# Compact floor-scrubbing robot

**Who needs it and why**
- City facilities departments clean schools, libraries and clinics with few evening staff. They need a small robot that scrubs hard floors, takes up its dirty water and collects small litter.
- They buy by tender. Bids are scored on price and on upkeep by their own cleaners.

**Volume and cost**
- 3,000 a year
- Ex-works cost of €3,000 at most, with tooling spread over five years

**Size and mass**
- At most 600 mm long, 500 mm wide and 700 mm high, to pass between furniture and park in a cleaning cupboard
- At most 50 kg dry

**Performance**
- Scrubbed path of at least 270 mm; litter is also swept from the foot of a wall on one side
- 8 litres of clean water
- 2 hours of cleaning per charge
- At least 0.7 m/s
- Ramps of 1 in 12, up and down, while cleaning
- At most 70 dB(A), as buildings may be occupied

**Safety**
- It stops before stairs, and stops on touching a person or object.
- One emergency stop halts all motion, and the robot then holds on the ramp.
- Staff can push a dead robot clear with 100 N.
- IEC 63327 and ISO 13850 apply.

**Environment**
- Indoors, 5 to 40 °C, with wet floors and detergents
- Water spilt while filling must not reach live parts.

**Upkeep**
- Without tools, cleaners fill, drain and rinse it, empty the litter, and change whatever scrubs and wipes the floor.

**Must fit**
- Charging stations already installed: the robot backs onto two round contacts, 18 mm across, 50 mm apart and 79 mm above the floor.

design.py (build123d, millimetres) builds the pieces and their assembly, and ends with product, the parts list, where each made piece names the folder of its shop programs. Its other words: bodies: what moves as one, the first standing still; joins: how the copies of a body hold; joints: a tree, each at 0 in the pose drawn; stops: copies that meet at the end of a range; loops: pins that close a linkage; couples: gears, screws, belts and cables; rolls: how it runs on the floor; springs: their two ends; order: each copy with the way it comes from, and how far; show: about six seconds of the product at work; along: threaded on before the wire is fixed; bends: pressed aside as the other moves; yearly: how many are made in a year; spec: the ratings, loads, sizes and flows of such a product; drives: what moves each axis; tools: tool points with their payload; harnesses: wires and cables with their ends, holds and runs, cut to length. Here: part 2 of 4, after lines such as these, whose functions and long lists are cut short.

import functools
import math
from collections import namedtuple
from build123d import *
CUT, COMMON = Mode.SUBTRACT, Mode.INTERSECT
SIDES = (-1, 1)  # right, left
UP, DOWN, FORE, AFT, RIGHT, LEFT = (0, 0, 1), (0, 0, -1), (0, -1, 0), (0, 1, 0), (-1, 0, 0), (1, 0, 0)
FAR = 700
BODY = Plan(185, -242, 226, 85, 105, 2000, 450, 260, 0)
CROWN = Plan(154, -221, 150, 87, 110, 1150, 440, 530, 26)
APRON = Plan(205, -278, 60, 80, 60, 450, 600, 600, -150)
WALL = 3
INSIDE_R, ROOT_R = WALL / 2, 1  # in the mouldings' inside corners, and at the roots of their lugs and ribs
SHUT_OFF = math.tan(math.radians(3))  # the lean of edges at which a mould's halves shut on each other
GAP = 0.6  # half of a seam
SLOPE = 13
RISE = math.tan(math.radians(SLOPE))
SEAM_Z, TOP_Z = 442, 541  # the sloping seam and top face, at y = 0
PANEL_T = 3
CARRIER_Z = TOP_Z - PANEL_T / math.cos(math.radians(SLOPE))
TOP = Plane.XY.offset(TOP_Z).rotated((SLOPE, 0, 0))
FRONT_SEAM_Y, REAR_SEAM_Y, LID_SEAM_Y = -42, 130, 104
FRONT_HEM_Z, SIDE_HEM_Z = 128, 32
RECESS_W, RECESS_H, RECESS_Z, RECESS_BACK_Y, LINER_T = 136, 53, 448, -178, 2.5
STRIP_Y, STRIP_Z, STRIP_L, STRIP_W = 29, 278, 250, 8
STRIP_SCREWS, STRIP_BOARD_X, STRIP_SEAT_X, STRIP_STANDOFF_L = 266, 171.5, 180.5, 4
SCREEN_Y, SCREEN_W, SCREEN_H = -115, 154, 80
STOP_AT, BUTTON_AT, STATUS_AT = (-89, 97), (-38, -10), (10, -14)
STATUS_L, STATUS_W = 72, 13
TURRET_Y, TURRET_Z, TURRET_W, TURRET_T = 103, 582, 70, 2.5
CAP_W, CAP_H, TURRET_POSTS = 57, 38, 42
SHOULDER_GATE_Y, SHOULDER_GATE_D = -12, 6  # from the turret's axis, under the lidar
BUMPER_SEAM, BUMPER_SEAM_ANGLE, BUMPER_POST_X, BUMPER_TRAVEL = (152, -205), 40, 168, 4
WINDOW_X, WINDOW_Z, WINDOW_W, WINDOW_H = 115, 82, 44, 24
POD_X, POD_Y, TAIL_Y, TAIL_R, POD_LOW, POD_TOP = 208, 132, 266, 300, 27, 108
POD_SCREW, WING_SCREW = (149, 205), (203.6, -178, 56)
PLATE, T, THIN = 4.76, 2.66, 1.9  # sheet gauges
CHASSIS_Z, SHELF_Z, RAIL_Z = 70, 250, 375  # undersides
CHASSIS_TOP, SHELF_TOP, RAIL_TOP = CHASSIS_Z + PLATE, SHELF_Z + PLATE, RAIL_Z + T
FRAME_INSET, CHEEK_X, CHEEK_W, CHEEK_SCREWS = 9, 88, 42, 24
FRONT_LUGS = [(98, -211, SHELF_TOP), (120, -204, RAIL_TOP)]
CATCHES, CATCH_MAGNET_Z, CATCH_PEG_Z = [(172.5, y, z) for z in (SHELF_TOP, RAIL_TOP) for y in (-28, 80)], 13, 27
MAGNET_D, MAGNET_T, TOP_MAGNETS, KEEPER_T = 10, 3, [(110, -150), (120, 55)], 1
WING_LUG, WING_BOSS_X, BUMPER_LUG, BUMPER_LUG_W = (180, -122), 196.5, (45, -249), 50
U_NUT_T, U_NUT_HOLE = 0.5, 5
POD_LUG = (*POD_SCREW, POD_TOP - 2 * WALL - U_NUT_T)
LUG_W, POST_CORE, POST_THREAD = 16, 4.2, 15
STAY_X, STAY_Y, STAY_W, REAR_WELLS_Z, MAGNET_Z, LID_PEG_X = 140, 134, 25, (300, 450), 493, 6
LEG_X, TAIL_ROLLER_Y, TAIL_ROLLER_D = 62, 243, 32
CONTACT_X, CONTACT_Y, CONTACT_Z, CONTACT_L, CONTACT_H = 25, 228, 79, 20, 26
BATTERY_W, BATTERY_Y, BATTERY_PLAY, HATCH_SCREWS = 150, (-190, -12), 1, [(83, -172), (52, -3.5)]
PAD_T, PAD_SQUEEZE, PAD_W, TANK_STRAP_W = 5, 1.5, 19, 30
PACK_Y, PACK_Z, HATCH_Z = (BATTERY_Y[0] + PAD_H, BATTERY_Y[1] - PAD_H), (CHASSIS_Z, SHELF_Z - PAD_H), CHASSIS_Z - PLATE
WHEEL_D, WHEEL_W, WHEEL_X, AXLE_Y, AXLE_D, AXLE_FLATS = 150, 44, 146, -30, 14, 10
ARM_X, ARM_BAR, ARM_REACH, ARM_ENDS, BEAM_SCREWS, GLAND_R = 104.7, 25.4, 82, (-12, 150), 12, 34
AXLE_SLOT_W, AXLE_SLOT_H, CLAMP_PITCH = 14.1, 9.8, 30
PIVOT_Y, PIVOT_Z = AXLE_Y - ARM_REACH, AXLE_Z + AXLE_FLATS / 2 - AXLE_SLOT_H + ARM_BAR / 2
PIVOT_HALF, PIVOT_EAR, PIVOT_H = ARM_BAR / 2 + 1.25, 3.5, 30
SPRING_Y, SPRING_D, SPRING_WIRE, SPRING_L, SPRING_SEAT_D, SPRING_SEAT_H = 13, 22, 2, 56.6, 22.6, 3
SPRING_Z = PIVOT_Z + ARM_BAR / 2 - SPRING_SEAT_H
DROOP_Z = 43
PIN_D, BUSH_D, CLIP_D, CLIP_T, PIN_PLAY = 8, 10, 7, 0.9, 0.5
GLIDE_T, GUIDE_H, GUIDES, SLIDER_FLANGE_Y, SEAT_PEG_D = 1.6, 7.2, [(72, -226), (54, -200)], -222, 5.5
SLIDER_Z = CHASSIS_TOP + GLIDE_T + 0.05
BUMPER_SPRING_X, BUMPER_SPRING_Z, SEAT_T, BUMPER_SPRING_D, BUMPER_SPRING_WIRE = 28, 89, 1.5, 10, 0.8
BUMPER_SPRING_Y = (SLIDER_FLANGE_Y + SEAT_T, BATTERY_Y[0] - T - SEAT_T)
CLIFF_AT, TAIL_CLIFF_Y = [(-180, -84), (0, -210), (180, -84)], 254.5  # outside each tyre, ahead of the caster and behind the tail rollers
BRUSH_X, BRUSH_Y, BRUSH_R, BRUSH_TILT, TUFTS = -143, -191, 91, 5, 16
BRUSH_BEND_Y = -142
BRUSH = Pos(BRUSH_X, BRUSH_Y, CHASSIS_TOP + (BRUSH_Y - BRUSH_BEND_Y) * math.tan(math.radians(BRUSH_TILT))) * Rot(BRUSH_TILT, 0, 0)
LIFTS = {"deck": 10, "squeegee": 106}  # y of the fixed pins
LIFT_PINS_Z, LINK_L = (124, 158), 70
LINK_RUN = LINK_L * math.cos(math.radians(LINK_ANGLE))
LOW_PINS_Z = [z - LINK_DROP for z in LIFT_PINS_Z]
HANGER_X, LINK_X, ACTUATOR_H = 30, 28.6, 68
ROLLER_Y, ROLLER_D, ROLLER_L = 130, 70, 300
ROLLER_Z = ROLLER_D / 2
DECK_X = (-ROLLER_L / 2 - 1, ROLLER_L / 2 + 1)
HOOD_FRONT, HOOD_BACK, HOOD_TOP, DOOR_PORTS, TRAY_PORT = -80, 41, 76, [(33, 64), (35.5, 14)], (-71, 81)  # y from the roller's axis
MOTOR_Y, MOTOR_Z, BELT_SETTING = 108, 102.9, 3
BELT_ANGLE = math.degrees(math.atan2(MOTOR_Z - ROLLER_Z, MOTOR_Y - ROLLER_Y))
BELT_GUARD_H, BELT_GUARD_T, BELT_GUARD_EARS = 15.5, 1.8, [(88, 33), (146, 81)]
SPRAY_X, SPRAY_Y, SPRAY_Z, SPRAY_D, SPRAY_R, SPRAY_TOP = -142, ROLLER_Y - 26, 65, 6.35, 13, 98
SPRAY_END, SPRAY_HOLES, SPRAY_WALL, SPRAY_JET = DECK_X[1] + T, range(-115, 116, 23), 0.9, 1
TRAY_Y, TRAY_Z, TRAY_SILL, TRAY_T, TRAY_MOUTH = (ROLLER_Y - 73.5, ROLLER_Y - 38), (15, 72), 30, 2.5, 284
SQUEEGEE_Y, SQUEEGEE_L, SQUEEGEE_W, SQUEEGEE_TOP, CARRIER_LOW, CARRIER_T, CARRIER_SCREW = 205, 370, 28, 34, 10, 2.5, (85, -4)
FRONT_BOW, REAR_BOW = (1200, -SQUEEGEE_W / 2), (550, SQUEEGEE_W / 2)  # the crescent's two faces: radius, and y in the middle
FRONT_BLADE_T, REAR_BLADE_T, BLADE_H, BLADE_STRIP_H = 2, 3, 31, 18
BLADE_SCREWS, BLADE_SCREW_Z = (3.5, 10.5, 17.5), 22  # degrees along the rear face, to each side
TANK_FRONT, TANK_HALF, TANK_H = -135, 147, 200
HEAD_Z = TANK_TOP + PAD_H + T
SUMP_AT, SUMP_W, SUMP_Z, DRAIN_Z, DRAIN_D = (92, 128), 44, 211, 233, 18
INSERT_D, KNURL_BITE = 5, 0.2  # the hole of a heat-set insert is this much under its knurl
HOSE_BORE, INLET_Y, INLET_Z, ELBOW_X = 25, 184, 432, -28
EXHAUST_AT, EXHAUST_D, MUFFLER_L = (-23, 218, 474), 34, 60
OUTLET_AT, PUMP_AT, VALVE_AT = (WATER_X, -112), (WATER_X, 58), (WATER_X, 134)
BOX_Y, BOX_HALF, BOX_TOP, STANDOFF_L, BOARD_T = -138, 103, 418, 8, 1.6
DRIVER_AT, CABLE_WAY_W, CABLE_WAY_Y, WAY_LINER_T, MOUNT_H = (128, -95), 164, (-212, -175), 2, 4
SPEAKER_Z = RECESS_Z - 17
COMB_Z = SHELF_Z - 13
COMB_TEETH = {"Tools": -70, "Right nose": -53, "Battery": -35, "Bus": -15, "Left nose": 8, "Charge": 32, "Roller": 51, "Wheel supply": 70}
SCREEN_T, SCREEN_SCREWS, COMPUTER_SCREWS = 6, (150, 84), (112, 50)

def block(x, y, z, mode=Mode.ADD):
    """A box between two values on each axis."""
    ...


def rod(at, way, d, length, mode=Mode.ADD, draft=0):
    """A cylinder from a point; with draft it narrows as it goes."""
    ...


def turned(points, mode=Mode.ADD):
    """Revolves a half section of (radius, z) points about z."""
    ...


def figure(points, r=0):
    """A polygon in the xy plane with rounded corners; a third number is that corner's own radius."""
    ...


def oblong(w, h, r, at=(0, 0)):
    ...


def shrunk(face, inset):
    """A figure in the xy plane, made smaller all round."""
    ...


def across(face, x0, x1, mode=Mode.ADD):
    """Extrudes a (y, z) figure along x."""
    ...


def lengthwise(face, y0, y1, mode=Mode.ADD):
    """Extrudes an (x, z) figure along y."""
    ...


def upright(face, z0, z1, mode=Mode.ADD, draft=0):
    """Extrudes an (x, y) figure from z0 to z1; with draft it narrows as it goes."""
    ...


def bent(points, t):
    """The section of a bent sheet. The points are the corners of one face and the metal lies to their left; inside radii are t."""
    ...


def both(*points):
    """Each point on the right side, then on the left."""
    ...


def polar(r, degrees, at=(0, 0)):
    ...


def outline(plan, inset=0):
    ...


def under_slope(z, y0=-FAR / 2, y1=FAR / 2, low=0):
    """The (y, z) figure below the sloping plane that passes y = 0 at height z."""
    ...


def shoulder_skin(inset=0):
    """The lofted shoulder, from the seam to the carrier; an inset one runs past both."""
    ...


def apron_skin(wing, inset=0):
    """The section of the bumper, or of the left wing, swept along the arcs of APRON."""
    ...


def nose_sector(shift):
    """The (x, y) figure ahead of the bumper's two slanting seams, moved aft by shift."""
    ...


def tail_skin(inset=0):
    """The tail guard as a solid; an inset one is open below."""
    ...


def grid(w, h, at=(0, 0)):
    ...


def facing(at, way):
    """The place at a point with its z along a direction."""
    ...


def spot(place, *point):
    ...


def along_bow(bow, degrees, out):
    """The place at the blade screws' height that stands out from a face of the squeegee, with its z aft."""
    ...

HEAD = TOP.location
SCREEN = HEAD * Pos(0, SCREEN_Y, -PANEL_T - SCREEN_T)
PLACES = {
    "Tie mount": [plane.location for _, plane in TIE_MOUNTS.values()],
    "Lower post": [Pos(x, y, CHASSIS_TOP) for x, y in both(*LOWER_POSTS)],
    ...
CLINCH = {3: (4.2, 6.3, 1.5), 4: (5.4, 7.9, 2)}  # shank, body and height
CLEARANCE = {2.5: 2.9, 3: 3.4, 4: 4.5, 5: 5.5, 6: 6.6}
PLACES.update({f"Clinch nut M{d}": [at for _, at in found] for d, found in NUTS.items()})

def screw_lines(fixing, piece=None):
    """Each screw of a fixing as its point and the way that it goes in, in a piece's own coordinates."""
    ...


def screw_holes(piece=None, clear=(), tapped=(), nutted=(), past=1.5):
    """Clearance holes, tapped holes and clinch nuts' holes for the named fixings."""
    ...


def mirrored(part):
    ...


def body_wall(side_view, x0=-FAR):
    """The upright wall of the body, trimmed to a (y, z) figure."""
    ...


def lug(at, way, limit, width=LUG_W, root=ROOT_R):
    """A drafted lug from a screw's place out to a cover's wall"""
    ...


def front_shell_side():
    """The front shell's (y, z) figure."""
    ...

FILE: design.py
def make_front_shell():
    with BuildPart() as part:
        body_wall(front_shell_side())
        for at in both(*FRONT_LUGS):
            lug(at, FORE, outline(BODY, WALL / 2))
        screw_holes(clear=["shell on shelf", "shell on rail"])
    return part.part


@functools.cache
def make_left_side_panel():
    with BuildPart() as field:
        across(under_slope(SEAM_Z - 16, FRONT_SEAM_Y + 13, STRIP_Y + 44, SIDE_HEM_Z + 14), 0, FAR)
        upright(outline(BODY, 0.7), 0, FAR, CUT)
    with BuildPart() as holds:  # it hangs on four pegs and is held in by four magnets, so it pulls off by its hem, with no wire on it
        for x, y, z in CATCHES:
            rod((x + 0.5, y, z + CATCH_MAGNET_Z), LEFT, MAGNET_D + 3, 12, draft=-0.6)
            rod((x, y, z + CATCH_MAGNET_Z), LEFT, MAGNET_D - 1, 13, CUT, draft=0.6)
            rod((x, y, z + CATCH_MAGNET_Z), LEFT, MAGNET_D + 0.2, MAGNET_T, CUT)
            rod((x - T - 3, y, z + CATCH_PEG_Z), LEFT, 5, 18, draft=-1)
        upright(outline(BODY, WALL - 0.5), 0, FAR, COMMON)
    with BuildPart() as part:
        body_wall(under_slope(SEAM_Z - GAP, FRONT_SEAM_Y + GAP, REAR_SEAM_Y - GAP, SIDE_HEM_Z), 0)
        add(field.part, mode=CUT)
        across(oblong(STRIP_W + 8, STRIP_L + 6, 3, (STRIP_Y, STRIP_Z)), STRIP_SEAT_X, BODY.half - 2)
        with BuildSketch(Plane.YZ):
            with Locations((STRIP_Y, STRIP_Z)):
                SlotOverall(STRIP_L, STRIP_W, rotation=90)
        extrude(amount=FAR, mode=CUT)
        for y in (-8, 64):  # ribs that stiffen the skirt
            upright(figure([(174, y - 0.7), (182.5, y - 0.9), (182.5, y + 0.9), (174, y + 0.7)]), SIDE_HEM_Z + 6, SHELF_Z - 12)
        add(holds.part)
    return part.part


def make_right_side_panel():
    return mirrored(make_left_side_panel())


def screw_well(at, way, inset):
    """The well over a screw's seat as a solid"""
    with BuildPart() as well:
        rod((0, 0, -inset), UP, 10 + 2 * inset, 120, draft=-1.5)
        fillet(well.edges().sort_by(Axis.Z)[0], ROOT_R + inset / 2)
    return facing(at, way) * well.part


def rear_skin(inset):
    """The body as a solid, with the rear cover's four screw wells"""
    with BuildPart() as skin:
        upright(outline(BODY, inset), 0, FAR)
        add([screw_well(at, AFT, inset) for at, _ in screw_lines("rear cover")], mode=CUT)
        if inset:
            fillet(skin.edges(Select.NEW), ROOT_R)
    return skin.part


def make_rear_cover():
    first, last = REAR_SEAM_Y + GAP, BODY.rear + 10
    x, y, z = EXHAUST_AT
    with BuildPart() as inside:  # the muffler's spigot, and two tongues that back the side panels' skirts
        rod((x, y - 12, z), AFT, EXHAUST_D, 20, draft=-0.6)
        rod((x, y - 12, z), AFT, EXHAUST_D - 4, 20, CUT, draft=0.6)
        for s in SIDES:
            extrude(Plane((s * 173.5, first + 10, POD_TOP + 8), LEFT, FORE) * oblong(2.8, 24, 0), 19, taper=0.6)
        upright(outline(BODY, WALL - 0.5), 0, FAR, COMMON)
    with BuildPart() as part:
        add(rear_skin(0))
        add(rear_skin(WALL), mode=CUT)
        across(figure([(first, POD_TOP - 8), (first + 65, POD_TOP - 7), (first + 70, POD_TOP - 2), (last, POD_TOP - 1.5), (last, SEAM_Z - GAP + RISE * last), (first, SEAM_Z - GAP + RISE * first)]), -FAR, FAR, COMMON)
        add(inside.part)
        fillet(part.edges(Select.NEW).filter_by_position(Axis.Z, z - EXHAUST_D, FAR), ROOT_R)
        with BuildSketch(Plane.XZ.offset(-last)):  # the exhaust's grille, cooling vents, the drain's opening and a finger notch under the service lid
            for dx, length in ((0, 28), (-8.5, 21), (8.5, 21)):
                with Locations((x + dx, z)):
                    SlotOverall(length, 6.5, rotation=90)
            with Locations(*both((80, z - 3))):
                with GridLocations(9, 0, 6, 1):
                    SlotOverall(22, 4, rotation=90)
            with Locations((SUMP_AT[0], DRAIN_Z)):
                Circle(15)
            with Locations((24, SEAM_Z + RISE * BODY.rear + 2)):
                SlotOverall(50, 30)
        extrude(amount=45, mode=CUT)
        for at in both(POD_LUG):
            lug(at, FORE, (oblong(FAR, FAR, 0) - outline(BODY, WALL / 2)).face(), 14, ROOT_R / 2)
            rod(Vector(at) - Vector(UP), UP, U_NUT_HOLE, WALL + 2, CUT)
        screw_holes(clear=["rear cover"])
    return part.part


def below_top(depth):
    """The (y, z) figure that lies deeper than this under the top face."""
    return under_slope(TOP_Z - depth / math.cos(math.radians(SLOPE)))


def roof(body):
    """The large sloping face of the shoulder's top."""
    return body.faces().filter_by(lambda face: face.normal_at().dot(TOP.z_dir) > 0.999).sort_by(SortBy.AREA)[-1]


def shoulder_body(inset):
    """The shoulder as a solid, with the screen's tray, the lidar's pedestal, four screw wells and the pockets of the top panel's magnets."""
    with BuildPart() as pockets:
        for x, y in both(*TOP_MAGNETS):
            rod(Vector(spot(HEAD, x, y, -PANEL_T - MAGNET_T / 2)) - Vector(0, 0, 10), UP, MAGNET_D + 0.5 + 2 * inset, 20, draft=-1.5)
        across(below_top(PANEL_T + MAGNET_T + inset), -FAR, FAR, CUT)
    with BuildPart() as tray:
        upright(oblong(171 + 2 * inset, 105 + 2 * inset, 4 + inset, (0, spot(SCREEN, 0, 0, SCREEN_T / 2)[1])), TOP_Z, TOP_Z - 70, draft=1.5)
        across(below_top(PANEL_T + SCREEN_T + inset), -FAR, FAR, CUT)
        fillet(tray.faces().sort_by(Axis(TOP.origin, TOP.z_dir))[0].edges(), ROOT_R + inset / 2)
    with BuildPart() as body:
        add(shoulder_skin(inset))
        if inset:
            across(below_top(PANEL_T + inset), -FAR, FAR, COMMON)
            fillet(roof(body).edges(), INSIDE_R)
        width = TURRET_W - 2 * TURRET_T - 3 - 2 * inset
        upright(oblong(width, width, 15 - inset, (0, TURRET_Y)), TOP_Z, TURRET_Z - TURRET_T - inset, draft=1.5)
        fillet(body.edges().group_by(Axis.Z)[-1], INSIDE_R + WALL - inset)
        add([tray.part, *(screw_well(at, UP, inset) for at, _ in screw_lines("head"))], mode=CUT)
        fillet([edge for wire in roof(body).inner_wires() for edge in wire.edges()], INSIDE_R)
        add(pockets.part, mode=CUT)
    return body.part


def lid_opening(shift, depth):
    """The (y, z) figure behind the service lid's seam and under the carrier."""
    z, y, low = TOP_Z - depth / math.cos(math.radians(SLOPE)), LID_SEAM_Y + 3 + shift, 400
    return figure([(y - (z + RISE * y - low) * SHUT_OFF, low), (FAR / 2, low), (FAR / 2, z + RISE * FAR / 2), (y, z + RISE * y)])


def recess_window(grow=0):
    return oblong(RECESS_W + 2 * grow, RECESS_H + 2 * grow, 5 + grow, (0, RECESS_Z))


def make_shoulder_shell():
    with BuildPart() as part:
        add(shoulder_body(0))
        add(shoulder_body(WALL), mode=CUT)
        across(lid_opening(-GAP / 2, PANEL_T + WALL), -FAR, FAR, CUT)
        add(liner_cup(LINER_T + 0.05), mode=CUT)
        for at, d in ((STOP_AT, 22.5), (BUTTON_AT, 16.5)):  # IEC 60947-5-1 panel holes, 22 and 16
            rod(Vector(spot(HEAD, *at, -PANEL_T - WALL / 2)) - Vector(0, 0, 10), UP, d, 20, CUT)
        upright(oblong(130, 64, 6, (0, spot(SCREEN, 0, 0, 0)[1])), TOP_Z - 70, TOP_Z, CUT)
        upright(oblong(STATUS_L - 12, STATUS_W - 7, 2, spot(HEAD, *STATUS_AT, -PANEL_T - WALL / 2)[:2]), TOP_Z - 20, TOP_Z, CUT)  # for the status light
        for x, y in grid(*SCREEN_SCREWS):
            rod(Vector(spot(SCREEN, x, y, -WALL / 2)) - Vector(0, 0, 5), UP, 4, 10, CUT)
        upright(oblong(12, 9, 2, (0, TURRET_Y)), TOP_Z, TURRET_Z, CUT)
        screw_holes(clear=["head", "lidar", "turret"])
    return part.part


def make_service_lid():
    with BuildPart() as bosses:  # magnet pockets, and two tapered pegs that locate the lid in the stays
        for at in PLACES["Magnet"][:2]:
            rod(at.position + Vector(0, 0.5, 0), AFT, 13, 70, draft=-0.6)
            rod(at.position + Vector(2 * LID_PEG_X, -T - 2, 0), AFT, 4.8, 70, draft=-0.6)
            extrude(Plane(at.position + Vector(LID_PEG_X + 2, 1, 0), LEFT, AFT) * oblong(5, 1.6, 0), 69, taper=-0.6)
    with BuildPart() as pockets:
        for at in PLACES["Magnet"][:2]:
            rod(at.position, AFT, 8.6, 70, draft=0.6)
            rod(at.position, AFT, MAGNET_D + 0.2, MAGNET_T)
    with BuildPart() as part:
        add(shoulder_skin(0))
        add(shoulder_skin(WALL) - (bosses.part - pockets.part), mode=CUT)
        across(lid_opening(GAP / 2, PANEL_T + WALL + GAP), -FAR, FAR, COMMON)
    return part.part


def liner_cup(grow):
    """The recess as a solid that narrows toward its back wall."""
    with BuildPart() as cup:
        extrude(Plane.XZ.offset(-BODY.front) * -recess_window(grow), RECESS_BACK_Y - BODY.front + 1.2 * grow, taper=1)
        fillet(cup.edges().group_by(Axis.Y)[-1], (LINER_T + grow) / 2)
    return cup.part


def make_recess_liner():
    with BuildPart() as part:
        add(liner_cup(LINER_T))
        add(liner_cup(0), mode=CUT)
        add(shoulder_skin(0), mode=COMMON)
        lengthwise(oblong(16, 10, 3, (42, RECESS_Z + 6)), RECESS_BACK_Y, RECESS_BACK_Y + WALL, CUT)  # for the camera's plug
        for x in range(-12, 13, 4):  # sound slots
            lengthwise(oblong(2, 10, 0.9, (x, SPEAKER_Z)), RECESS_BACK_Y, RECESS_BACK_Y + WALL, CUT)
        screw_holes(clear=["camera"])
    return part.part


def make_top_panel():
    stretch = 1 / math.cos(math.radians(SLOPE))
    with BuildPart() as part:
        upright(outline(CROWN._replace(front=CROWN.front * stretch - 1, rear=CROWN.rear * stretch)), -PANEL_T, 0)
        fillet(part.edges().group_by(Axis.Z)[-1], 1.5)
        with BuildSketch():
            with Locations((0, SCREEN_Y)):
                RectangleRounded(SCREEN_W + 0.6, SCREEN_H + 0.6, 1)
            with Locations((0, TURRET_Y * stretch)):
                RectangleRounded(TURRET_W + 1, (TURRET_W + 2) * stretch, 20)
            with Locations(STOP_AT):
                Circle(17.5)
            with Locations(BUTTON_AT):
                Circle(9.8)
            with Locations(STATUS_AT):
                SlotOverall(STATUS_L + 0.3, STATUS_W + 0.3)
        extrude(amount=-PANEL_T, mode=CUT)
        upright(oblong(SCREEN_W + 27, SCREEN_H + 22, 4, (0, SCREEN_Y)), 0, -0.5, CUT)
        for x, y in both(*TOP_MAGNETS):  # steel keepers: the panel lifts off its magnets and bares the head's screws
            rod((x, y, -PANEL_T), UP, MAGNET_D + 0.2, KEEPER_T, CUT)
    return part.part


def make_status_window():
    with BuildPart() as part:
        with BuildSketch():
            SlotOverall(STATUS_L, STATUS_W)
        extrude(amount=PANEL_T + 0.5, taper=2)
        fillet(part.edges().group_by(Axis.Z)[-1], 1)
    return part.part


def turret_cup(inset):
    with BuildPart() as cup:
        upright(oblong(TURRET_W + 0.5 - 2 * inset, TURRET_W + 0.5 - 2 * inset, 20 - inset), -35, -inset, draft=2)
        chamfer(cup.edges().group_by(Axis.Z)[-1], 4 - inset)
    return cup.part


def make_turret_base():
    with BuildPart() as part:
        add(turret_cup(0))
        add(turret_cup(TURRET_T), mode=CUT)
        across(under_slope(CARRIER_Z + RISE * TURRET_Y - TURRET_Z + 0.5, -50, 50, -60), -50, 50, CUT)
        upright(oblong(12, 9, 2), 0, -TURRET_T, CUT)  # for the lidar's plug
        rod((0, SHOULDER_GATE_Y, 0), DOWN, SHOULDER_GATE_D + 3, TURRET_T, CUT)  # clears what is left of the shoulder's sprue
        screw_holes("Turret base", clear=["lidar", "turret"])
    return part.part


def make_turret_cap():
    with BuildPart() as part:
        upright(oblong(CAP_W, CAP_W, 13), CAP_H - 6, CAP_H, draft=1.5)
        fillet(part.edges().group_by(Axis.Z)[-1], 1.5)
        upright(oblong(CAP_W - 5, CAP_W - 5, 10.5), CAP_H - 6, CAP_H - 3, CUT, draft=5)
        fillet(part.edges().filter_by(Plane.XY).filter_by_position(Axis.Z, CAP_H - 3.1, CAP_H - 2.9), 0.6)
        for x, y in grid(TURRET_POSTS, TURRET_POSTS):
            rod((x, y, 0), UP, 6, CAP_H - 2.5, draft=-1)
        screw_holes("Turret cap", tapped=["turret"])
    return part.part


def bumper_window(grow=0):
    return oblong(WINDOW_W + 2 * grow, WINDOW_H + 2 * grow, 3 + grow, (WINDOW_X, WINDOW_Z))


def bumper_skin(inset):
    """The bumper as a solid, with the post that closes each end of its sunk band."""
    with BuildPart() as post:
        upright(outline(APRON, 4.5 + inset), 57 - inset, 106 + inset)
        upright(figure([(BUMPER_POST_X + inset + 1, -270), (220, -270), (220, -212), (BUMPER_POST_X + inset - 1, -212)]), 0, 200, COMMON)
        if inset:
            fillet(post.edges().filter_by(Axis.Z).sort_by(Axis.Y)[0], WALL / 4)
    return apron_skin(False, inset) + [post.part, post.part.mirror(Plane.YZ)]


def make_bumper():
    with BuildPart() as part:
        add(bumper_skin(0))
        add(bumper_skin(WALL), mode=CUT)
        upright(nose_sector(-BUMPER_TRAVEL / 2), 0, 200, COMMON)
        upright(outline(APRON, 41), 0, 200, CUT)
        upright(outline(APRON, 12), 0, 55, CUT)
        for window in (bumper_window(), bumper_window().mirror(Plane.YZ)):
            lengthwise(window, APRON.front, APRON.front + 50, CUT)
        for x, y in both(BUMPER_LUG):
            lug((x, y, SLIDER_Z - WALL), FORE, outline(APRON, 11.5), BUMPER_LUG_W)
        screw_holes(clear=["bumper"])
    return part.part


@functools.cache
def make_left_bumper_window():
    with BuildPart() as flange:  # bonded behind the bumper's face
        lengthwise(bumper_window(2.5), APRON.front, APRON.front + 50)
        upright(outline(APRON, 10 + WALL), 0, 200, COMMON)
    with BuildPart() as flutes:
        for dz in (-6, 0, 6):
            lengthwise(oblong(WINDOW_W - 6, 1.6, 0.7, (WINDOW_X, WINDOW_Z + dz)), APRON.front, APRON.front + 50)
        upright(outline(APRON, 10.9), 0, 200, CUT)
    with BuildPart() as part:
        lengthwise(bumper_window(-0.15), APRON.front, APRON.front + 50)
        upright(outline(APRON, 10.5), 0, 200, COMMON)
        add(flutes.part, mode=CUT)
        add(flange.part)
        upright(outline(APRON, 11.2 + WALL), 0, 200, CUT)
    return part.part


def make_right_bumper_window():
    return mirrored(make_left_bumper_window())


def behind_wing():
    return figure([(0, FRONT_SEAM_Y - 10), (300, FRONT_SEAM_Y + 5), (300, 200), (0, 200)])


@functools.cache
def make_left_wing():
    with BuildPart() as part:
        add(apron_skin(True))
        add(apron_skin(True, WALL), mode=CUT)
        upright(nose_sector(BUMPER_TRAVEL / 2 + GAP), 0, 200, CUT)
        upright(behind_wing(), 0, 200, CUT)
        upright(outline(BODY, -GAP), 0, 200, CUT)
        upright(outline(APRON, 12), 0, 55, CUT)
        lug((*WING_LUG, CHASSIS_Z - WALL), LEFT, outline(APRON, 3.5), 40, WALL / 4)
        rod(WING_SCREW, RIGHT, 9, WING_SCREW[0] - WING_BOSS_X, draft=1)
        fillet(part.edges(Select.NEW), ROOT_R / 2)
        rod(WING_SCREW, LEFT, 10, 2, CUT)
        rod(WING_SCREW, RIGHT, CLEARANCE[4] + 0.1, WING_SCREW[0] - WING_BOSS_X, CUT)
        screw_holes(clear=["wing"])
    return part.part


def make_right_wing():
    return mirrored(make_left_wing())


def tail_room():
    """The tail guard's hollow. Each pod's front wall ends in a lip along the body, on whose leaning edge the mould shuts"""
    low, y = POD_LOW - WALL, POD_Y + WALL + 1
    with BuildPart() as lips:
        upright(outline(BODY, -GAP - WALL), low, POD_TOP, draft=-0.55)
        across(figure([(POD_Y, low), (y, low), (y + (POD_TOP - low) * SHUT_OFF, POD_TOP), (POD_Y, POD_TOP)]), -FAR, FAR, COMMON)
    return tail_skin(WALL) - lips.part


def make_tail_guard():
    """Its two ends are the pods beside the roller. It comes off by hand, and bares the roller's door and the squeegee."""
    with BuildPart() as part:
        add(tail_skin(0))
        add(tail_room(), mode=CUT)
        upright(outline(BODY, -GAP), POD_LOW, POD_TOP, CUT, draft=-0.55)
        for s in SIDES:
            rod((s * CONTACT_X, TAIL_Y + 5, CONTACT_Z), FORE, 20, 20, CUT)
        screw_holes(clear=["tail guard", "pods"])
    return part.part


def make_light_diffuser():
    with BuildPart() as part:
        with BuildSketch():
            SlotOverall(STRIP_L - 0.4, STRIP_W - 0.3)
        extrude(amount=3.8, taper=2)
        upright(oblong(STRIP_L + 5, STRIP_W + 6, 3), 0, -2)
        with BuildSketch(Plane.XY.offset(-2)):
            SlotOverall(STRIP_L - 4, STRIP_W - 4)
        extrude(amount=3.8, taper=2, mode=CUT)
    return part.part


# ---- Frame
def make_chassis():
    tyre, arm = AXLE_Y - WHEEL_D / 2 - 6, PIVOT_Y - 17
    half = [(150, -236.5), (189, -200), (189, -66), (181, -56), (181, -30), (171, -30), (171, tyre), (119.5, tyre), (119.5, arm),  # the finger backs the side panel's skirt
            (CHEEK_X, arm), (CHEEK_X, SPRING_Y + CHEEK_W / 2)]
    with BuildPart() as part:
        with BuildSketch(Plane.XY.offset(CHASSIS_Z)):
            add(figure(half + [(-x, y) for x, y in half[::-1]], 3))
            with Locations((BRUSH_X, -177)):
                RectangleRounded(44, 74, 3, mode=CUT)
            with Locations((0, sum(BATTERY_Y) / 2)):  # the battery comes out downward
                RectangleRounded(BATTERY_W + 2 * BATTERY_PLAY, BATTERY_Y[1] - BATTERY_Y[0], 4, mode=CUT)
            with Locations(*CLIFF_AT):
                Circle(4, mode=CUT)
        extrude(amount=PLATE)
        screw_holes(clear=["lower post foot"],
                    tapped=["battery hatch", "pivot bracket", "cheek foot", "battery stop", "guide", "bumper switch", "range sensor", "cliff sensor", "brush bracket", "wing", "wing bracket"])
    return part.part


def make_battery_hatch():
    half = [(90.5, BATTERY_Y[0] - 10), (90.5, BATTERY_Y[1] - 16), (60, BATTERY_Y[1] + 18)]
    with BuildPart() as part:
        with BuildSketch(Plane.XY.offset(HATCH_Z)):
            add(figure(half + [(-x, y) for x, y in half[::-1]], 10))
        extrude(amount=PLATE)
        screw_holes(clear=["battery hatch"], tapped=["caster"])
    return part.part


def cable_way(grow):
    return oblong(CABLE_WAY_W + 2 * grow, CABLE_WAY_Y[1] - CABLE_WAY_Y[0] + 2 * grow, 5 + grow, (0, sum(CABLE_WAY_Y) / 2))


def make_cable_way_liner():
    """It covers the shelf's cut edge, and its collar keeps spilt water out of the cable way."""
    with BuildPart() as part:
        upright(cable_way(WAY_LINER_T + 3), SHELF_TOP, SHELF_TOP + WAY_LINER_T)
        for end in (SHELF_TOP + 10, SHELF_Z + 0.2):
            upright(cable_way(WAY_LINER_T - 0.2), SHELF_TOP, end, draft=1)
            upright(cable_way(0), SHELF_TOP, end, CUT, draft=-1)
    return part.part


def make_shelf():
    with BuildPart() as part:
        with BuildSketch(Plane.XY.offset(SHELF_Z)):
            add(outline(BODY, FRAME_INSET))
            add(cable_way(WAY_LINER_T), mode=CUT)
            with Locations((ELBOW_X, SQUEEGEE_Y + 12)):  # suction hose
                RectangleRounded(38, 64, 18, mode=CUT)
            with Locations(SUMP_AT):
                RectangleRounded(SUMP_W + 6, SUMP_W + 10, 8, mode=CUT)
            with Locations(*both((STRIP_BOARD_X + 5, STRIP_Y))):
                RectangleRounded(22, 22, 3, mode=CUT)
            with Locations(OUTLET_AT):
                Circle(20, mode=CUT)
        extrude(amount=PLATE)
        screw_holes(clear=["lower post head", "upper post foot", "cheek head", "hanger", "actuator", "tail leg", "valve", "wheel driver"],
                    tapped=["pump", "comb", "stay", "box", "shell on shelf", "catch on shelf", "light on shelf"])
    return part.part


def make_side_rail():
    with BuildPart() as part:
        with BuildSketch(Plane.XY.offset(-T / 2)):
            add(outline(BODY, FRAME_INSET))
            add(figure([(108, -260), (200, -260), (200, 92), (TANK_HALF + 1, 92, 3), (TANK_HALF + 1, -158, 5), (108, -158, 3)]), mode=COMMON)
            with Locations((STRIP_BOARD_X + 5, STRIP_Y)):
                RectangleRounded(22, 22, 3, mode=CUT)
        extrude(amount=T)
        screw_holes("Side rail", clear=["upper post head"], nutted=["tank strap", "shell on rail", "catch on rail", "light on rail"])
    return part.part


def post_section():
    """Corners of the 20 x 20 slot 6 profile."""
    quarter = [(10, -9), (10, -3), (8.2, -3), (8.2, -5.5), (6.6, -5.5), (4, -2.9), (4, 2.9), (6.6, 5.5), (8.2, 5.5), (8.2, 3), (10, 3), (10, 9)]
    return [(x * c - y * s, x * s + y * c) for c, s in ((1, 0), (0, 1), (-1, 0), (0, -1)) for x, y in quarter]


def post(length):
    with BuildPart() as part:
        with BuildSketch():
            Polygon(*post_section(), align=None)
            Circle(POST_CORE / 2, mode=CUT)
        extrude(amount=length)
        rod((0, 0, 0), UP, 5, POST_THREAD, CUT)
        rod((0, 0, length), DOWN, 5, POST_THREAD, CUT)
    return part.part


def make_lower_post():
    return post(SHELF_Z - CHASSIS_TOP)


def make_upper_post():
    return post(RAIL_Z - SHELF_TOP)


def make_cheek():
    with BuildPart() as part:
        lengthwise(bent([(-24, CHASSIS_TOP), (0, CHASSIS_TOP), (0, SHELF_Z - T), (22, SHELF_Z - T)], T), -CHEEK_W / 2, CHEEK_W / 2)
        screw_holes("Cheek", clear=["cheek foot", "spring bracket"], nutted=["cheek head"])
    return part.part


@functools.cache
def make_left_tail_leg():
    x, shelf, guard = LEG_X + T, SHELF_Z - 2 * T - 3, POD_TOP - WALL
    with BuildPart() as part:
        across(figure([(142, shelf), (142, 185, 10), (184, 130, 10), (184, 72, 5), (214, 72, 5), (230, 60, 5), (232, 8, 5), (252, 8, 5), (250, guard - 2 * T - 3), (205, guard - 2 * T - 3, 5), (205, 200, 10), (195, shelf - 8, 10), (195, shelf)]), LEG_X, x)
        lengthwise(bent([(x, shelf), (x, SHELF_Z), (x - 24, SHELF_Z)], T), 142, 195)
        lengthwise(bent([(x, guard - 2 * T - 3), (x, guard), (x - 24, guard)], T), 226, 250)
        rod((LEG_X, TAIL_ROLLER_Y, TAIL_ROLLER_D / 2), LEFT, 5, T, CUT)
        screw_holes(clear=["contacts"], nutted=["tail leg", "tail guard"])
    return part.part


def make_right_tail_leg():
    return mirrored(make_left_tail_leg())


def make_tail_sensor_plate():
    with BuildPart() as part:
        with BuildSketch(Plane.XY.offset(CONTACT_Z - CONTACT_H / 2 - T)):
            with Locations((0, TAIL_CLIFF_Y - 9)):
                RectangleRounded(34, 30, 3)
            with Locations((0, TAIL_CLIFF_Y + 5)):
                SlotCenterToCenter(10, 8, rotation=90, mode=CUT)
        extrude(amount=T)
        screw_holes(clear=["tail sensor plate"], tapped=["cliff sensor"])
    return part.part


def make_rear_stay():
    with BuildPart() as part:
        across(bent([(0, MAGNET_Z + 8), (0, SHELF_TOP), (22, SHELF_TOP)], T), -STAY_W / 2, STAY_W / 2)
        rod((LID_PEG_X, 0, MAGNET_Z), AFT, 5.6, T, CUT)
        screw_holes("Rear stay", clear=["stay"], nutted=["rear cover"])
    return part.part


def make_wing_bracket():
    with BuildPart() as part:
        lengthwise(bent([(0, WING_SCREW[2] - 7), (0, CHASSIS_Z), (-23, CHASSIS_Z)], T), -10, 10)
        screw_holes("Wing bracket", clear=["wing bracket"], nutted=["wing side"])
    return part.part


def make_lower_light_bracket():
    z = STRIP_Z - STRIP_SCREWS / 2
    with BuildPart() as part:
        lengthwise(bent([(THIN, z - 6), (THIN, SHELF_Z), (-17, SHELF_Z)], THIN), -8, 8)
        rod((0, 0, z), LEFT, CLINCH[3][0], THIN, CUT)
        screw_holes("Lower light bracket", clear=["light on shelf"])
    return part.part


def make_upper_light_bracket():
    z = STRIP_Z + STRIP_SCREWS / 2
    with BuildPart() as part:
        lengthwise(bent([(-17, RAIL_TOP), (THIN, RAIL_TOP), (THIN, z + 6)], THIN), -10, 10)
        rod((0, 0, z), LEFT, CLINCH[3][0], THIN, CUT)
        across(oblong(10, 14, 2, (0, z - 19)), 0, THIN, CUT)  # for the board's plug
        screw_holes("Upper light bracket", clear=["light on rail"])
    return part.part


def make_panel_catch():
    """The slot in its foot sets the side panel flush."""
    with BuildPart() as part:
        lengthwise(bent([(-23, 0), (0, 0), (0, CATCH_PEG_Z + 7)], T), -10, 10)
        rod((0, 0, CATCH_PEG_Z), RIGHT, 5.9, T, CUT)
        with BuildSketch():
            with Locations((-15, 0)):
                SlotCenterToCenter(2, CLEARANCE[4])
        extrude(amount=T, mode=CUT)
    return part.part


def make_battery_stop():
    with BuildPart() as part:
        across(bent([(0, 23), (0, 0), (22, 0)], T), -40, 40)
        upright(oblong(34, 20, 3, (0, 22)), 0, T, CUT)  # room for the front cliff sensor
        for s in SIDES:
            rod((s * BUMPER_SPRING_X, 0, BUMPER_SPRING_Z - CHASSIS_TOP), AFT, SEAT_PEG_D, T, CUT)
        screw_holes("Battery stop", clear=["battery stop"])
    return part.part


def make_tank_strap():
    half = [(TANK_HALF + 1, HEAD_Z - T), (TANK_HALF + 1, RAIL_TOP), (171, RAIL_TOP)]
    with BuildPart() as part:
        lengthwise(bent([(-x, z) for x, z in half[::-1]] + half, T), -TANK_STRAP_W / 2, TANK_STRAP_W / 2)
        screw_holes("Tank strap", clear=["tank strap"], nutted=["head"])
    return part.part


def make_pad():
    with BuildPart() as part:
        with BuildSketch():
            RectangleRounded(80, PAD_W, 2)
        extrude(amount=PAD_T)
    return part.part


def make_electronics_box():
    with BuildPart() as part:
        upright(bent([(BOX_HALF, BOX_Y - 22), (BOX_HALF, BOX_Y), (-BOX_HALF, BOX_Y), (-BOX_HALF, BOX_Y - 22)], THIN), SHELF_TOP + 8, BOX_TOP)
        across(bent([(BOX_Y - 22, SHELF_TOP), (BOX_Y, SHELF_TOP), (BOX_Y, SHELF_TOP + 8)], THIN), -90, 90)
        for at in PLACES["Standoff"]:
            rod(at.position, FORE, 4.2, THIN, CUT)
        screw_holes(clear=["box"])
    return part.part


def make_cable_comb():
    """An angle under the cable way, with a hammer-head tooth for each harness's tie."""
    y, root = CABLE_WAY_Y[0], COMB_Z + 3.5
    tooth = [(2.5, root), (2.5, COMB_Z - 3.5), (5, COMB_Z - 3.5, 1), (5, COMB_Z - 7, 1)]
    with BuildPart() as part:
        across(bent([(y, root), (y, SHELF_Z), (y - 16, SHELF_Z)], THIN), -76, 76)
        for x in COMB_TEETH.values():
            lengthwise(Pos(x, 0) * figure(tooth + [(-p[0], *p[1:]) for p in tooth[::-1]]), y - THIN, y)
        screw_holes(clear=["comb"])
    return part.part


def make_screen_bracket():
    with BuildPart() as part:
        with BuildSketch():
            RectangleRounded(SCREEN_SCREWS[0] + 12, SCREEN_SCREWS[1] + 12, 5)
            with Locations((-58, 0)):
                RectangleRounded(16, 30, 3, mode=CUT)
        extrude(amount=THIN)
        screw_holes("Screen bracket", clear=["screen"], nutted=["computer"])
    return part.part


# ---- Suspension
def make_suspension_arm():
    with BuildPart() as part:
        with BuildSketch(Plane.XZ.offset(-ARM_ENDS[1])):
            Rectangle(ARM_BAR, ARM_BAR)
        extrude(amount=ARM_ENDS[1] - ARM_ENDS[0])
        with Locations((0, ARM_REACH, -ARM_BAR / 2)):
            Box(ARM_BAR, AXLE_SLOT_W, 2 * AXLE_SLOT_H, mode=CUT)
        with Locations((0, SPRING_Y - PIVOT_Y, ARM_BAR / 2)):
            Hole(SPRING_SEAT_D / 2, SPRING_SEAT_H)
        with Locations(*((0, ARM_REACH + s * CLAMP_PITCH / 2) for s in SIDES)):
            Hole(3)
        with Locations(*(facing((s * ARM_BAR / 2, 0, 0), (s, 0, 0)) for s in SIDES)):
            CounterSinkHole(BUSH_D / 2, BUSH_D / 2 + 0.4, counter_sink_angle=90)
        screw_holes("Suspension arm", tapped=["axle beam"])
    return part.part


def make_axle_beam():
    """It ties the two arms into one swing axle, so that the body can't lean on its springs."""
    with BuildPart() as part:
        with BuildSketch():
            RectangleRounded(2 * ARM_X + BEAM_SCREWS + 16, ARM_BAR, 3)
        extrude(amount=PLATE)
        screw_holes("Axle beam", clear=["axle beam"])
    return part.part


def make_axle_clamp():
    with BuildPart() as part:
        with BuildSketch():
            RectangleRounded(24, CLAMP_PITCH + 20, 3)
        extrude(amount=PLATE)
        screw_holes("Axle clamp", clear=["axle clamp"])
    return part.part


def clevis_section():
    x = PIVOT_HALF + PIVOT_EAR
    half = [(x, -42), (x, 10), (PIVOT_HALF, 10), (PIVOT_HALF, -16)]
    return figure(half + [(-u, v) for u, v in half[::-1]], 1.5)


def make_pivot_bracket():
    x, low = PIVOT_HALF + PIVOT_EAR, CHASSIS_TOP - PIVOT_Z
    with BuildPart() as part:
        upright(clevis_section(), low, low + PIVOT_H)
        rod((-x, 0, 0), LEFT, PIN_D, 2 * x, CUT)
        screw_holes("Pivot bracket", clear=["pivot bracket"])
    return part.part


def make_spring_bracket():
    top = SPRING_Z + SPRING_L
    with BuildPart() as part:
        lengthwise(bent([(28.5, top + T), (0, top + T), (0, DROOP_Z - T), (28.5, DROOP_Z - T)], T), -15, 15)
        rod((ARM_X - CHEEK_X, 0, top), UP, CLINCH[4][0], T, CUT)
        screw_holes("Spring bracket", nutted=["spring bracket"])
    return part.part


def pin_section(grip):
    """A headed pin with a DIN 6799 groove; z = 0 lies under the head."""
    r, groove, end = PIN_D / 2 - 0.025, 0.05 - grip - PIN_PLAY, -grip - 3.4
    return [(0, 2), (5.5, 2), (6, 1.5), (6, 0), (r, 0), (r, groove), (CLIP_D / 2, groove), (CLIP_D / 2, groove - CLIP_T - 0.1), (r, groove - CLIP_T - 0.1), (r, end + 0.6), (r - 0.6, end), (0, end)]


def revolved(section):
    with BuildPart() as part:
        with BuildSketch(Plane.XZ):
            add(figure(section))
        revolve(axis=Axis.Z)
    return part.part


def ring(inside, outside, z0, z1):
    return revolved([(inside / 2, z0), (outside / 2, z0), (outside / 2, z1), (inside / 2, z1)])


def make_pivot_pin():
    return revolved(pin_section(2 * (PIVOT_HALF + PIVOT_EAR)))


def make_link_pin():
    return revolved(pin_section(2 * (HANGER_X + T)))


def make_suspension_spring():
    return ring(SPRING_D - 2 * SPRING_WIRE, SPRING_D, 0, SPRING_L)

# ---- Bumper slide
def make_bumper_slider():
    """Its front edge lies behind the bumper's face and takes a blow; the lugs only carry the bumper."""
    half = [(88, APRON.front), (88, -214, 3), (65, -214, 1), (65, -192, 3), (43, -192, 3), (43, -232), (39, -232)]
    with BuildPart() as part:
        with BuildSketch(Plane.XY.offset(SLIDER_Z)):
            add(figure(half + [(-p[0], *p[1:]) for p in half[::-1]]))
            add(outline(APRON, 10.1 + WALL), mode=COMMON)
            for at in both(BUMPER_LUG):  # clear of the lugs' rounded roots
                add(oblong(BUMPER_LUG_W + 4, 50, 0, at) - outline(APRON, 10.3 + WALL + ROOT_R), mode=CUT)
            for (x, y), width in zip(GUIDES, (8.6, 10)):  # the rear slots only keep it level, so that a knock on one corner can swing it
                with Locations(*both((x, y - BUMPER_TRAVEL / 2))):
                    SlotOverall(BUMPER_TRAVEL + 8.05, width, rotation=90, mode=CUT)
        extrude(amount=T)
        across(bent([(-232, SLIDER_Z), (SLIDER_FLANGE_Y, SLIDER_Z), (SLIDER_FLANGE_Y, BUMPER_SPRING_Z + 8)], T), -39, 39)
        for s in SIDES:
            rod((s * BUMPER_SPRING_X, SLIDER_FLANGE_Y, BUMPER_SPRING_Z), FORE, SEAT_PEG_D, T, CUT)
        screw_holes(nutted=["bumper"])
    return part.part


GUIDE_BUSH = [(2.25, GUIDE_H), (7.5, GUIDE_H), (7.5, 4.7), (4, 4.7), (4, 0.3), (3.7, 0), (2.25, 0)]
SPRING_SEAT = [(1.2, 4), (3.4, 4), (3.9, 0), (5.5, 0), (5.5, -SEAT_T), (SEAT_PEG_D / 2 - 0.1, -SEAT_T), (SEAT_PEG_D / 2 - 0.1, -3.7), (SEAT_PEG_D / 2 - 0.3, -4), (1, -4)]


def make_guide_bush():
    return revolved(GUIDE_BUSH)


def make_spring_seat():
    return revolved(SPRING_SEAT)


def make_bumper_spring():
    return ring(BUMPER_SPRING_D - 2 * BUMPER_SPRING_WIRE, BUMPER_SPRING_D, 0, BUMPER_SPRING_Y[1] - BUMPER_SPRING_Y[0])


# ---- Side brush
def make_brush_bracket():
    tip = polar(-68, BRUSH_TILT, (BRUSH_BEND_Y, CHASSIS_TOP))
    with BuildPart() as part:
        across(bent([tip, (BRUSH_BEND_Y, CHASSIS_TOP), (BRUSH_BEND_Y + 23, CHASSIS_TOP)], T), BRUSH_X - 20, BRUSH_X + 20)
        add(BRUSH * Solid.make_cylinder(5, T), mode=CUT)
        screw_holes(clear=["brush bracket", "brush motor"])
    return part.part


def d_bore(d, flat, z0, z1):
    """A cored hole of diameter d at its floor, with a flat toward -x, that far from the axis."""
    upright((Face(Wire.make_circle(d / 2)) & oblong(2 * d, 2 * d, 0, (d - flat, 0))).face(), z0, z1, CUT, draft=-0.55)


def make_brush_hub():
    with BuildPart() as part:
        turned([(2.25, -6), (6.6, -6), (7, -26), (9, -26), (22, -36), (30, -36), (30, -39), (22, -39), (22, -41.8), (21.8, -45), (19.4, -45), (19.2, -37.5), (8, -29), (2.25, -29)])
        d_bore(8.04, 3.02, -26, -6)
        rod((0, 0, -29), UP, MAGNET_D - 0.1, MAGNET_T, CUT)  # a press fit for the magnet that holds the hub on its shaft, so that it pulls off by hand
    return part.part


def make_felt_seal():
    return ring(7.7, 22, 0, 7)


# ---- Lifts
def make_lift_hanger():
    low, top = LIFT_PINS_Z[0] - 9, SHELF_Z - 10
    with BuildPart() as part:
        lengthwise(bent([(23, SHELF_Z), (0, SHELF_Z), (0, top)], T), -18, 18)
        across(figure([(-18, top), (-13, low, 8), (13, low, 8), (18, top)]), 0, T)
        for z in LIFT_PINS_Z:
            rod((0, 0, z), LEFT, PIN_D, T, CUT)
        screw_holes("Lift hanger", nutted=["hanger"])
    return part.part


def make_lift_link():
    with BuildPart() as part:
        lengthwise(bent([(LINK_X, 0), (LINK_X, 16), (-LINK_X, 16), (-LINK_X, 0)], T), 20, LINK_L - 20)
        with BuildSketch(Plane.YZ.offset(-LINK_X), Plane.YZ.offset(LINK_X - T)):
            with Locations((LINK_L / 2, 0)):
                SlotCenterToCenter(LINK_L, 18)
        extrude(amount=T)
        for y in (0, LINK_L):
            rod((-LINK_X, y, 0), LEFT, BUSH_D, 2 * LINK_X, CUT)
    return part.part


def lift_eyes(lift):
    for z in LOW_PINS_Z:
        rod((HANGER_X, LIFTS[lift] + LINK_RUN, z), LEFT, PIN_D, T, CUT)


@functools.cache
def make_left_deck_arm():
    x, root, top = HANGER_X + T, HOOD_TOP + 7, LOW_PINS_Z[1] + 9
    with BuildPart() as part:
        lengthwise(bent([(9, HOOD_TOP), (x, HOOD_TOP), (x, root)], T), 68, 143)
        across(figure([(143, root), (143, 88, 2), (88, 88, 3), (88, top, 8), (68, top, 8), (68, root)]), HANGER_X, x)
        lift_eyes("deck")
        screw_holes(clear=["deck arm"])
    return part.part


def make_right_deck_arm():
    return mirrored(make_left_deck_arm())


@functools.cache
def make_left_squeegee_arm():
    root, top, y0, y1 = SQUEEGEE_TOP + 8, LOW_PINS_Z[1] + 9, SQUEEGEE_Y - 16, SQUEEGEE_Y + 8
    with BuildPart() as part:
        lengthwise(bent([(HANGER_X, root), (HANGER_X, SQUEEGEE_TOP), (CARRIER_SCREW[0] + 9, SQUEEGEE_TOP)], T), y0, y1)
        across(figure([(y0, root), (y1, root), (y1, 70, 10), (y0 - 2, top, 8), (166, top, 8), (166, 108, 8), (y0, 85, 10)]), HANGER_X, HANGER_X + T)
        lift_eyes("squeegee")
        screw_holes(clear=["squeegee arm"])
    return part.part


def make_right_squeegee_arm():
    return mirrored(make_left_squeegee_arm())


# ---- Brush deck
def hood_section():
    """The extruded hood about the roller's y, with two rails for the debris tray and three lugs for the screws at its ends."""
    h, roof, runner = HOOD_BACK, HOOD_TOP - WALL, TRAY_Z[1] - WALL
    front, back = (y - ROLLER_Y for y in TRAY_Y)
    rails = [(HOOD_FRONT, runner - 2.5), (front - 0.5, runner - 2.5), (front - 0.5, runner), (front - 3.5, runner), (front - 3.5, roof),
             (back + 3.5, roof), (back + 3.5, runner), (back + 0.5, runner), (back + 0.5, runner - 2.5), (back + 6.5, runner - 2.5), (back + 6.5, roof)]
    with BuildSketch() as section:
        add(figure([*rails, (19, roof, 5), (h - WALL, 52, 5), (h - WALL, 10), (h, 10), (h, 53.2, 8), (20.3, HOOD_TOP, 8), (HOOD_FRONT, HOOD_TOP, 2)], 0.5))
        with Locations(*DOOR_PORTS):
            Circle(4)
        add(oblong(8, 12, 3, (TRAY_PORT[0], TRAY_PORT[1] - 2)))
        add(oblong(31, 4, 0.5, (-4.5, roof)))  # thicker where the screws of the arms go in
    return section.face()


def make_deck_hood():
    with BuildPart() as part:
        across(Pos(ROLLER_Y, 0) * hood_section(), *DECK_X)
        rod((SPRAY_X, SPRAY_Y, HOOD_TOP), DOWN, 10, WALL, CUT)
        screw_holes(tapped=["drive plate", "idler door", "deck arm", "tray"])
    return part.part


def make_drive_plate():
    with BuildPart() as part:
        front, back, top = ROLLER_Y + HOOD_FRONT + 2, ROLLER_Y + HOOD_BACK, MOTOR_Z + 23
        across(figure([(front, TRAY_Z[0]), (TRAY_Y[1], 8), (back, 8), (back, 70), (back - 20, 88), (MOTOR_Y + 23, 88), (MOTOR_Y + 23, top), (MOTOR_Y - 23, top), (MOTOR_Y - 23, 88), (front, 88)], 4), DECK_X[1], DECK_X[1] + T)
        for y, z, d in ((ROLLER_Y, ROLLER_Z, 18), (SPRAY_Y, SPRAY_Z, 6.5)):
            rod((DECK_X[1], y, z), LEFT, d, T, CUT)
        with BuildSketch(Plane.YZ.offset(DECK_X[1])):  # the motor slides in slots to tension the belt
            with Locations((MOTOR_Y, MOTOR_Z)):
                SlotCenterToCenter(BELT_SETTING, 22.3, rotation=BELT_ANGLE)
            with Locations(*((at.Y, at.Z) for at, _ in screw_lines("roller motor"))):
                SlotCenterToCenter(BELT_SETTING, CLEARANCE[3], rotation=BELT_ANGLE)
        extrude(amount=T, mode=CUT)
        screw_holes(clear=["drive plate", "bearing housing"], tapped=["belt guard"])
    return part.part


def belt_guard_cup(inset):
    """The belt guard as a solid, round both pulleys and the motor's screws."""
    rim = figure([(MOTOR_Y - 23, 58), (ROLLER_Y - 26, 10), (ROLLER_Y + 25, 10), (ROLLER_Y + 25, 52), (MOTOR_Y + 23, 86), (MOTOR_Y + 23, MOTOR_Z + 23), (MOTOR_Y - 23, MOTOR_Z + 23)], 6)
    with BuildPart() as cup:
        extrude(Plane.YZ.offset(DECK_X[1] + T) * shrunk(rim, inset), BELT_GUARD_H - inset, taper=1)
        fillet(cup.edges().group_by(Axis.X)[-1], ROOT_R + BELT_GUARD_T - inset)
    return cup.part


def belt_guard_drain():
    return (DECK_X[1], DECK_X[1] + T + 1.5), (ROLLER_Y - 3, ROLLER_Y + 3), (0, 14)


def make_belt_guard():
    x = DECK_X[1] + T
    with BuildPart() as part:
        add(belt_guard_cup(0))
        for y, z in BELT_GUARD_EARS:
            across(oblong(20, 10, 4.5, (y + math.copysign(5, MOTOR_Y - y), z)), x, x + WALL)
        add(belt_guard_cup(BELT_GUARD_T), mode=CUT)
        block(*belt_guard_drain(), CUT)
        screw_holes(clear=["belt guard"])
    return part.part


def make_idler_door():
    front, back, top = TRAY_Y[1] + 4.5, ROLLER_Y + HOOD_BACK, HOOD_TOP - 2
    with BuildPart() as part:
        across(figure([(front, 18), (front + 11, 8), (back, 8), (back, top), (front, top)], 4), DECK_X[0] - T, DECK_X[0])
        screw_holes(clear=["idler door", "idler stub"])
    return part.part


BEARING_BORE, BEARING_JOURNAL = 21.99, 8.006  # seats of a 608 bearing: M7 in the housing, k6 on the shaft
BEARING_HOUSING = [(11.4, 0), (21, 0), (21, -6), (14, -6), (14, -18.5), (13.5, -19), (9, -19), (9, -14), (BEARING_BORE / 2, -14), (BEARING_BORE / 2, -0.4)]  # two 608 bearings and a 12 x 18 seal
ROLLER_SHAFT = [(0, 15), (3.5, 15), (BEARING_JOURNAL / 2, 14.5), (BEARING_JOURNAL / 2, -14), (6, -14), (6, -36), (5, -37), (0, -37)]
IDLER_STUB = [(2, 15.5), (3.5, 15.5), (3.99, 15), (3.99, 7.5), (5.2, 7.5), (6, 6.7), (6, 0), (2, 0)]  # a 608 bearing, and a 12 x 22 seal on the collar
SHAFT_FLAT, DOG_FLATS, DOG_Z = (3.5, 3), 8, -23


def make_bearing_housing():
    with BuildPart() as part:
        turned(BEARING_HOUSING)
        screw_holes("Bearing housing", tapped=["bearing housing"])
    return part.part


def make_roller_shaft():
    with BuildPart() as part:
        turned(ROLLER_SHAFT)
        block((-7, -SHAFT_FLAT[0]), (-7, 7), (SHAFT_FLAT[1], 16), CUT)
        for s in SIDES:
            block((s * DOG_FLATS / 2, s * 7), (-7, 7), (-38, DOG_Z), CUT)
    return part.part


def make_idler_stub():
    return revolved(IDLER_STUB)


def make_spray_tube():
    with BuildPart() as part:
        with BuildLine() as path:
            FilletPolyline((SPRAY_X, SPRAY_Y, SPRAY_TOP), (SPRAY_X, SPRAY_Y, SPRAY_Z), (SPRAY_END, SPRAY_Y, SPRAY_Z), radius=SPRAY_R)
        with BuildSketch(Plane((SPRAY_X, SPRAY_Y, SPRAY_TOP))):
            Circle(SPRAY_D / 2)
            Circle(SPRAY_D / 2 - SPRAY_WALL, mode=CUT)
        sweep(path=path.line)
        for x in SPRAY_HOLES:
            rod((x, SPRAY_Y, SPRAY_Z), DOWN, SPRAY_JET, SPRAY_D, CUT)
    return part.part


def tray_tub(inset):
    with BuildPart() as tub:
        upright(oblong(ROLLER_L - 2 * inset, TRAY_Y[1] - TRAY_Y[0] - 2 * inset, 6 - inset, (0, sum(TRAY_Y) / 2)), TRAY_Z[1], TRAY_Z[0] + inset, draft=1)
        fillet(tub.edges().group_by(Axis.Z)[0], 4 - inset)
    return tub.part


def tray_mouth():
    half, lean = TRAY_MOUTH / 2, (TRAY_Z[1] - TRAY_SILL) * SHUT_OFF
    return figure([(-half - lean, TRAY_Z[1]), (-half, TRAY_SILL), (half, TRAY_SILL), (half + lean, TRAY_Z[1])])


def make_debris_tray():
    """A drawer as wide as the roller. It hangs in the hood's rails, and pulls out to the right behind the wheel."""
    end, middle, width, top = DECK_X[0], sum(TRAY_Y) / 2, TRAY_Y[1] - TRAY_Y[0], TRAY_Z[1]
    with BuildPart() as part:
        add(tray_tub(0))
        upright(oblong(ROLLER_L + 20, width + 6, 2, (-10, middle)), top - WALL, top)
        upright(oblong(TRAY_T, width, 1, (end - 17, middle)), top - WALL, top - 15, draft=0.6)  # the pull
        upright(oblong(WALL + 0.1, 13, 0, (end - WALL / 2, ROLLER_Y + TRAY_PORT[0] + 1.2)), top, TRAY_PORT[1] + 6, draft=0.6)
        add(tray_tub(TRAY_T), mode=CUT)
        lengthwise(tray_mouth(), TRAY_Y[1] - 6, TRAY_Y[1] + 4, CUT)
        for x in range(-120, 121, 40):  # water drains back to the floor
            rod((x + 10, middle, TRAY_Z[0]), UP, 2.5, TRAY_T, CUT)
        screw_holes(clear=["tray"])
    return part.part


def tray_lip_section():
    """A channel that is bonded over the tray's sill, and a ramp that trails on the floor; y = 0 is the sill's outer face."""
    s, inner = TRAY_SILL, 0.15 - TRAY_T
    return figure([(inner, s - 7), (inner, s), (-0.15, s), (-0.15, 16.3, 5), (18, 0), (20.2, 0), (1.35, 17, 3.5), (1.35, s + 1.5, 1), (inner - 1.5, s + 1.5, 1), (inner - 1.5, s - 7)])


SILL_Y = TRAY_Y[1] - (TRAY_Z[1] - TRAY_SILL) * math.tan(math.radians(1))


def make_tray_lip():
    """Litter passes under the soft ramp, and the roller flings it up the ramp into the tray."""
    with BuildPart() as part:
        across(Pos(SILL_Y, 0) * tray_lip_section(), 0.5 - TRAY_MOUTH / 2, TRAY_MOUTH / 2 - 0.5)
    return part.part


# ---- Squeegee
def crescent(inset):
    with BuildSketch() as plan:
        Rectangle(SQUEEGEE_L - 2 * inset, 100)
        for (r, y), grow, mode in ((REAR_BOW, -inset, COMMON), (FRONT_BOW, inset, CUT)):
            with Locations((0, y - r)):
                Circle(r + grow, mode=mode)
    return plan.face()


def carrier_body(inset):
    """The suction chamber and its spigot, which stretches the hose's cuff, as a solid."""
    with BuildPart() as body:
        if inset:
            loft([Pos(0, 0, CARRIER_LOW) * crescent(inset), Pos(0, 0, SQUEEGEE_TOP - inset) * crescent(inset + 0.25)])
            fillet(body.edges().group_by(Axis.Z)[-1].sort_by(SortBy.LENGTH)[-2:], CARRIER_T / 2)
        else:
            upright(crescent(-0.03), CARRIER_LOW, SQUEEGEE_TOP, draft=0.6)
        rod((0, 0, SQUEEGEE_TOP - 5), UP, HOSE_BORE + 1 - 2 * inset, 26, draft=0.6)
    return body.part


def make_squeegee_carrier():
    with BuildPart() as part:
        add(carrier_body(0))
        add(carrier_body(CARRIER_T), mode=CUT)
        for tip in (crescent(0.2) - oblong(SQUEEGEE_L - 2 * CARRIER_T + 0.4, 100, 0)).faces():  # the end walls close the chamber between the blades' tips
            upright(tip, CARRIER_LOW, 3, draft=1)
        for x, y in both(CARRIER_SCREW):
            rod((x, y, SQUEEGEE_TOP - 1), DOWN, 9.5, 10.5, draft=1)
            rod((x, y, SQUEEGEE_TOP), DOWN, INSERT_D - KNURL_BITE + 0.08, 9.5, CUT, draft=0.55)  # to size at the insert's middle
        screw_holes("Squeegee carrier", clear=["blades", "blade tips"])
        for at, _ in screw_lines("blades", "Squeegee carrier"):  # ribs carry each screw's squeeze across the chamber
            for s in SIDES:
                upright((crescent(1.5) & oblong(1.8, 100, 0, (at.X * 0.965 + s * 6, 0))).face(), SQUEEGEE_TOP - 2, BLADE_SCREW_Z - 1, draft=1)
    return part.part


def bow_angle(bow):
    """Half the angle that a face of the squeegee spans."""
    return math.degrees(math.asin(SQUEEGEE_L / 2 / bow[0]))


def bowed(bow, out, t, z0, z1):
    """A strip that lies along a face of the squeegee, from this far aft of it."""
    (r, y), half = bow, bow_angle(bow)
    section = Plane((0, y - r), x_dir=polar(1, 90 - half), z_dir=polar(1, -half)) * oblong(t, z1 - z0, 0, (r + out + t / 2, (z0 + z1) / 2))
    revolve(section, Axis((0, y - r), UP), 2 * half)


def front_blade_holes():
    """Where the screws cross the front blade, in degrees along it."""
    (r, y), (rear_r, rear_y) = FRONT_BOW, REAR_BOW
    apart = rear_y - rear_r - y + r
    return [s * (a - math.degrees(math.asin(apart * math.sin(math.radians(a)) / (r - FRONT_BLADE_T / 2)))) for s in SIDES for a in BLADE_SCREWS]


FRONT_BLADE_HOLE, NOTCHES, NOTCH_W, NOTCH_H = 5.5, range(-8, 9, 2), 6, 4  # the notches let the water in; degrees along the blade
STRIP_EDGES = (BLADE_SCREW_Z - BLADE_STRIP_H / 2, BLADE_SCREW_Z + BLADE_STRIP_H / 2)


def make_front_blade():
    with BuildPart() as part:
        bowed(FRONT_BOW, -FRONT_BLADE_T, FRONT_BLADE_T, 0, BLADE_H)
        with Locations(*(along_bow(FRONT_BOW, a, 0) for a in front_blade_holes())):
            Cylinder(FRONT_BLADE_HOLE / 2, 6, mode=CUT)
        with Locations(*(Pos(*spot(along_bow(FRONT_BOW, a, 0), 0, 0, 0)[:2]) * Rot(0, 0, -a) for a in NOTCHES)):
            Box(NOTCH_W, 6, 2 * NOTCH_H, mode=CUT)
    return part.part


def make_rear_blade():
    with BuildPart() as part:
        bowed(REAR_BOW, 0, REAR_BLADE_T, 0, BLADE_H)
        screw_holes("Rear blade", clear=["blades", "blade tips"])
    return part.part


def make_front_blade_strip():
    with BuildPart() as part:
        bowed(FRONT_BOW, -FRONT_BLADE_T - T, T, *STRIP_EDGES)
        screw_holes("Front blade strip", tapped=["blades", "blade tips"])
    return part.part
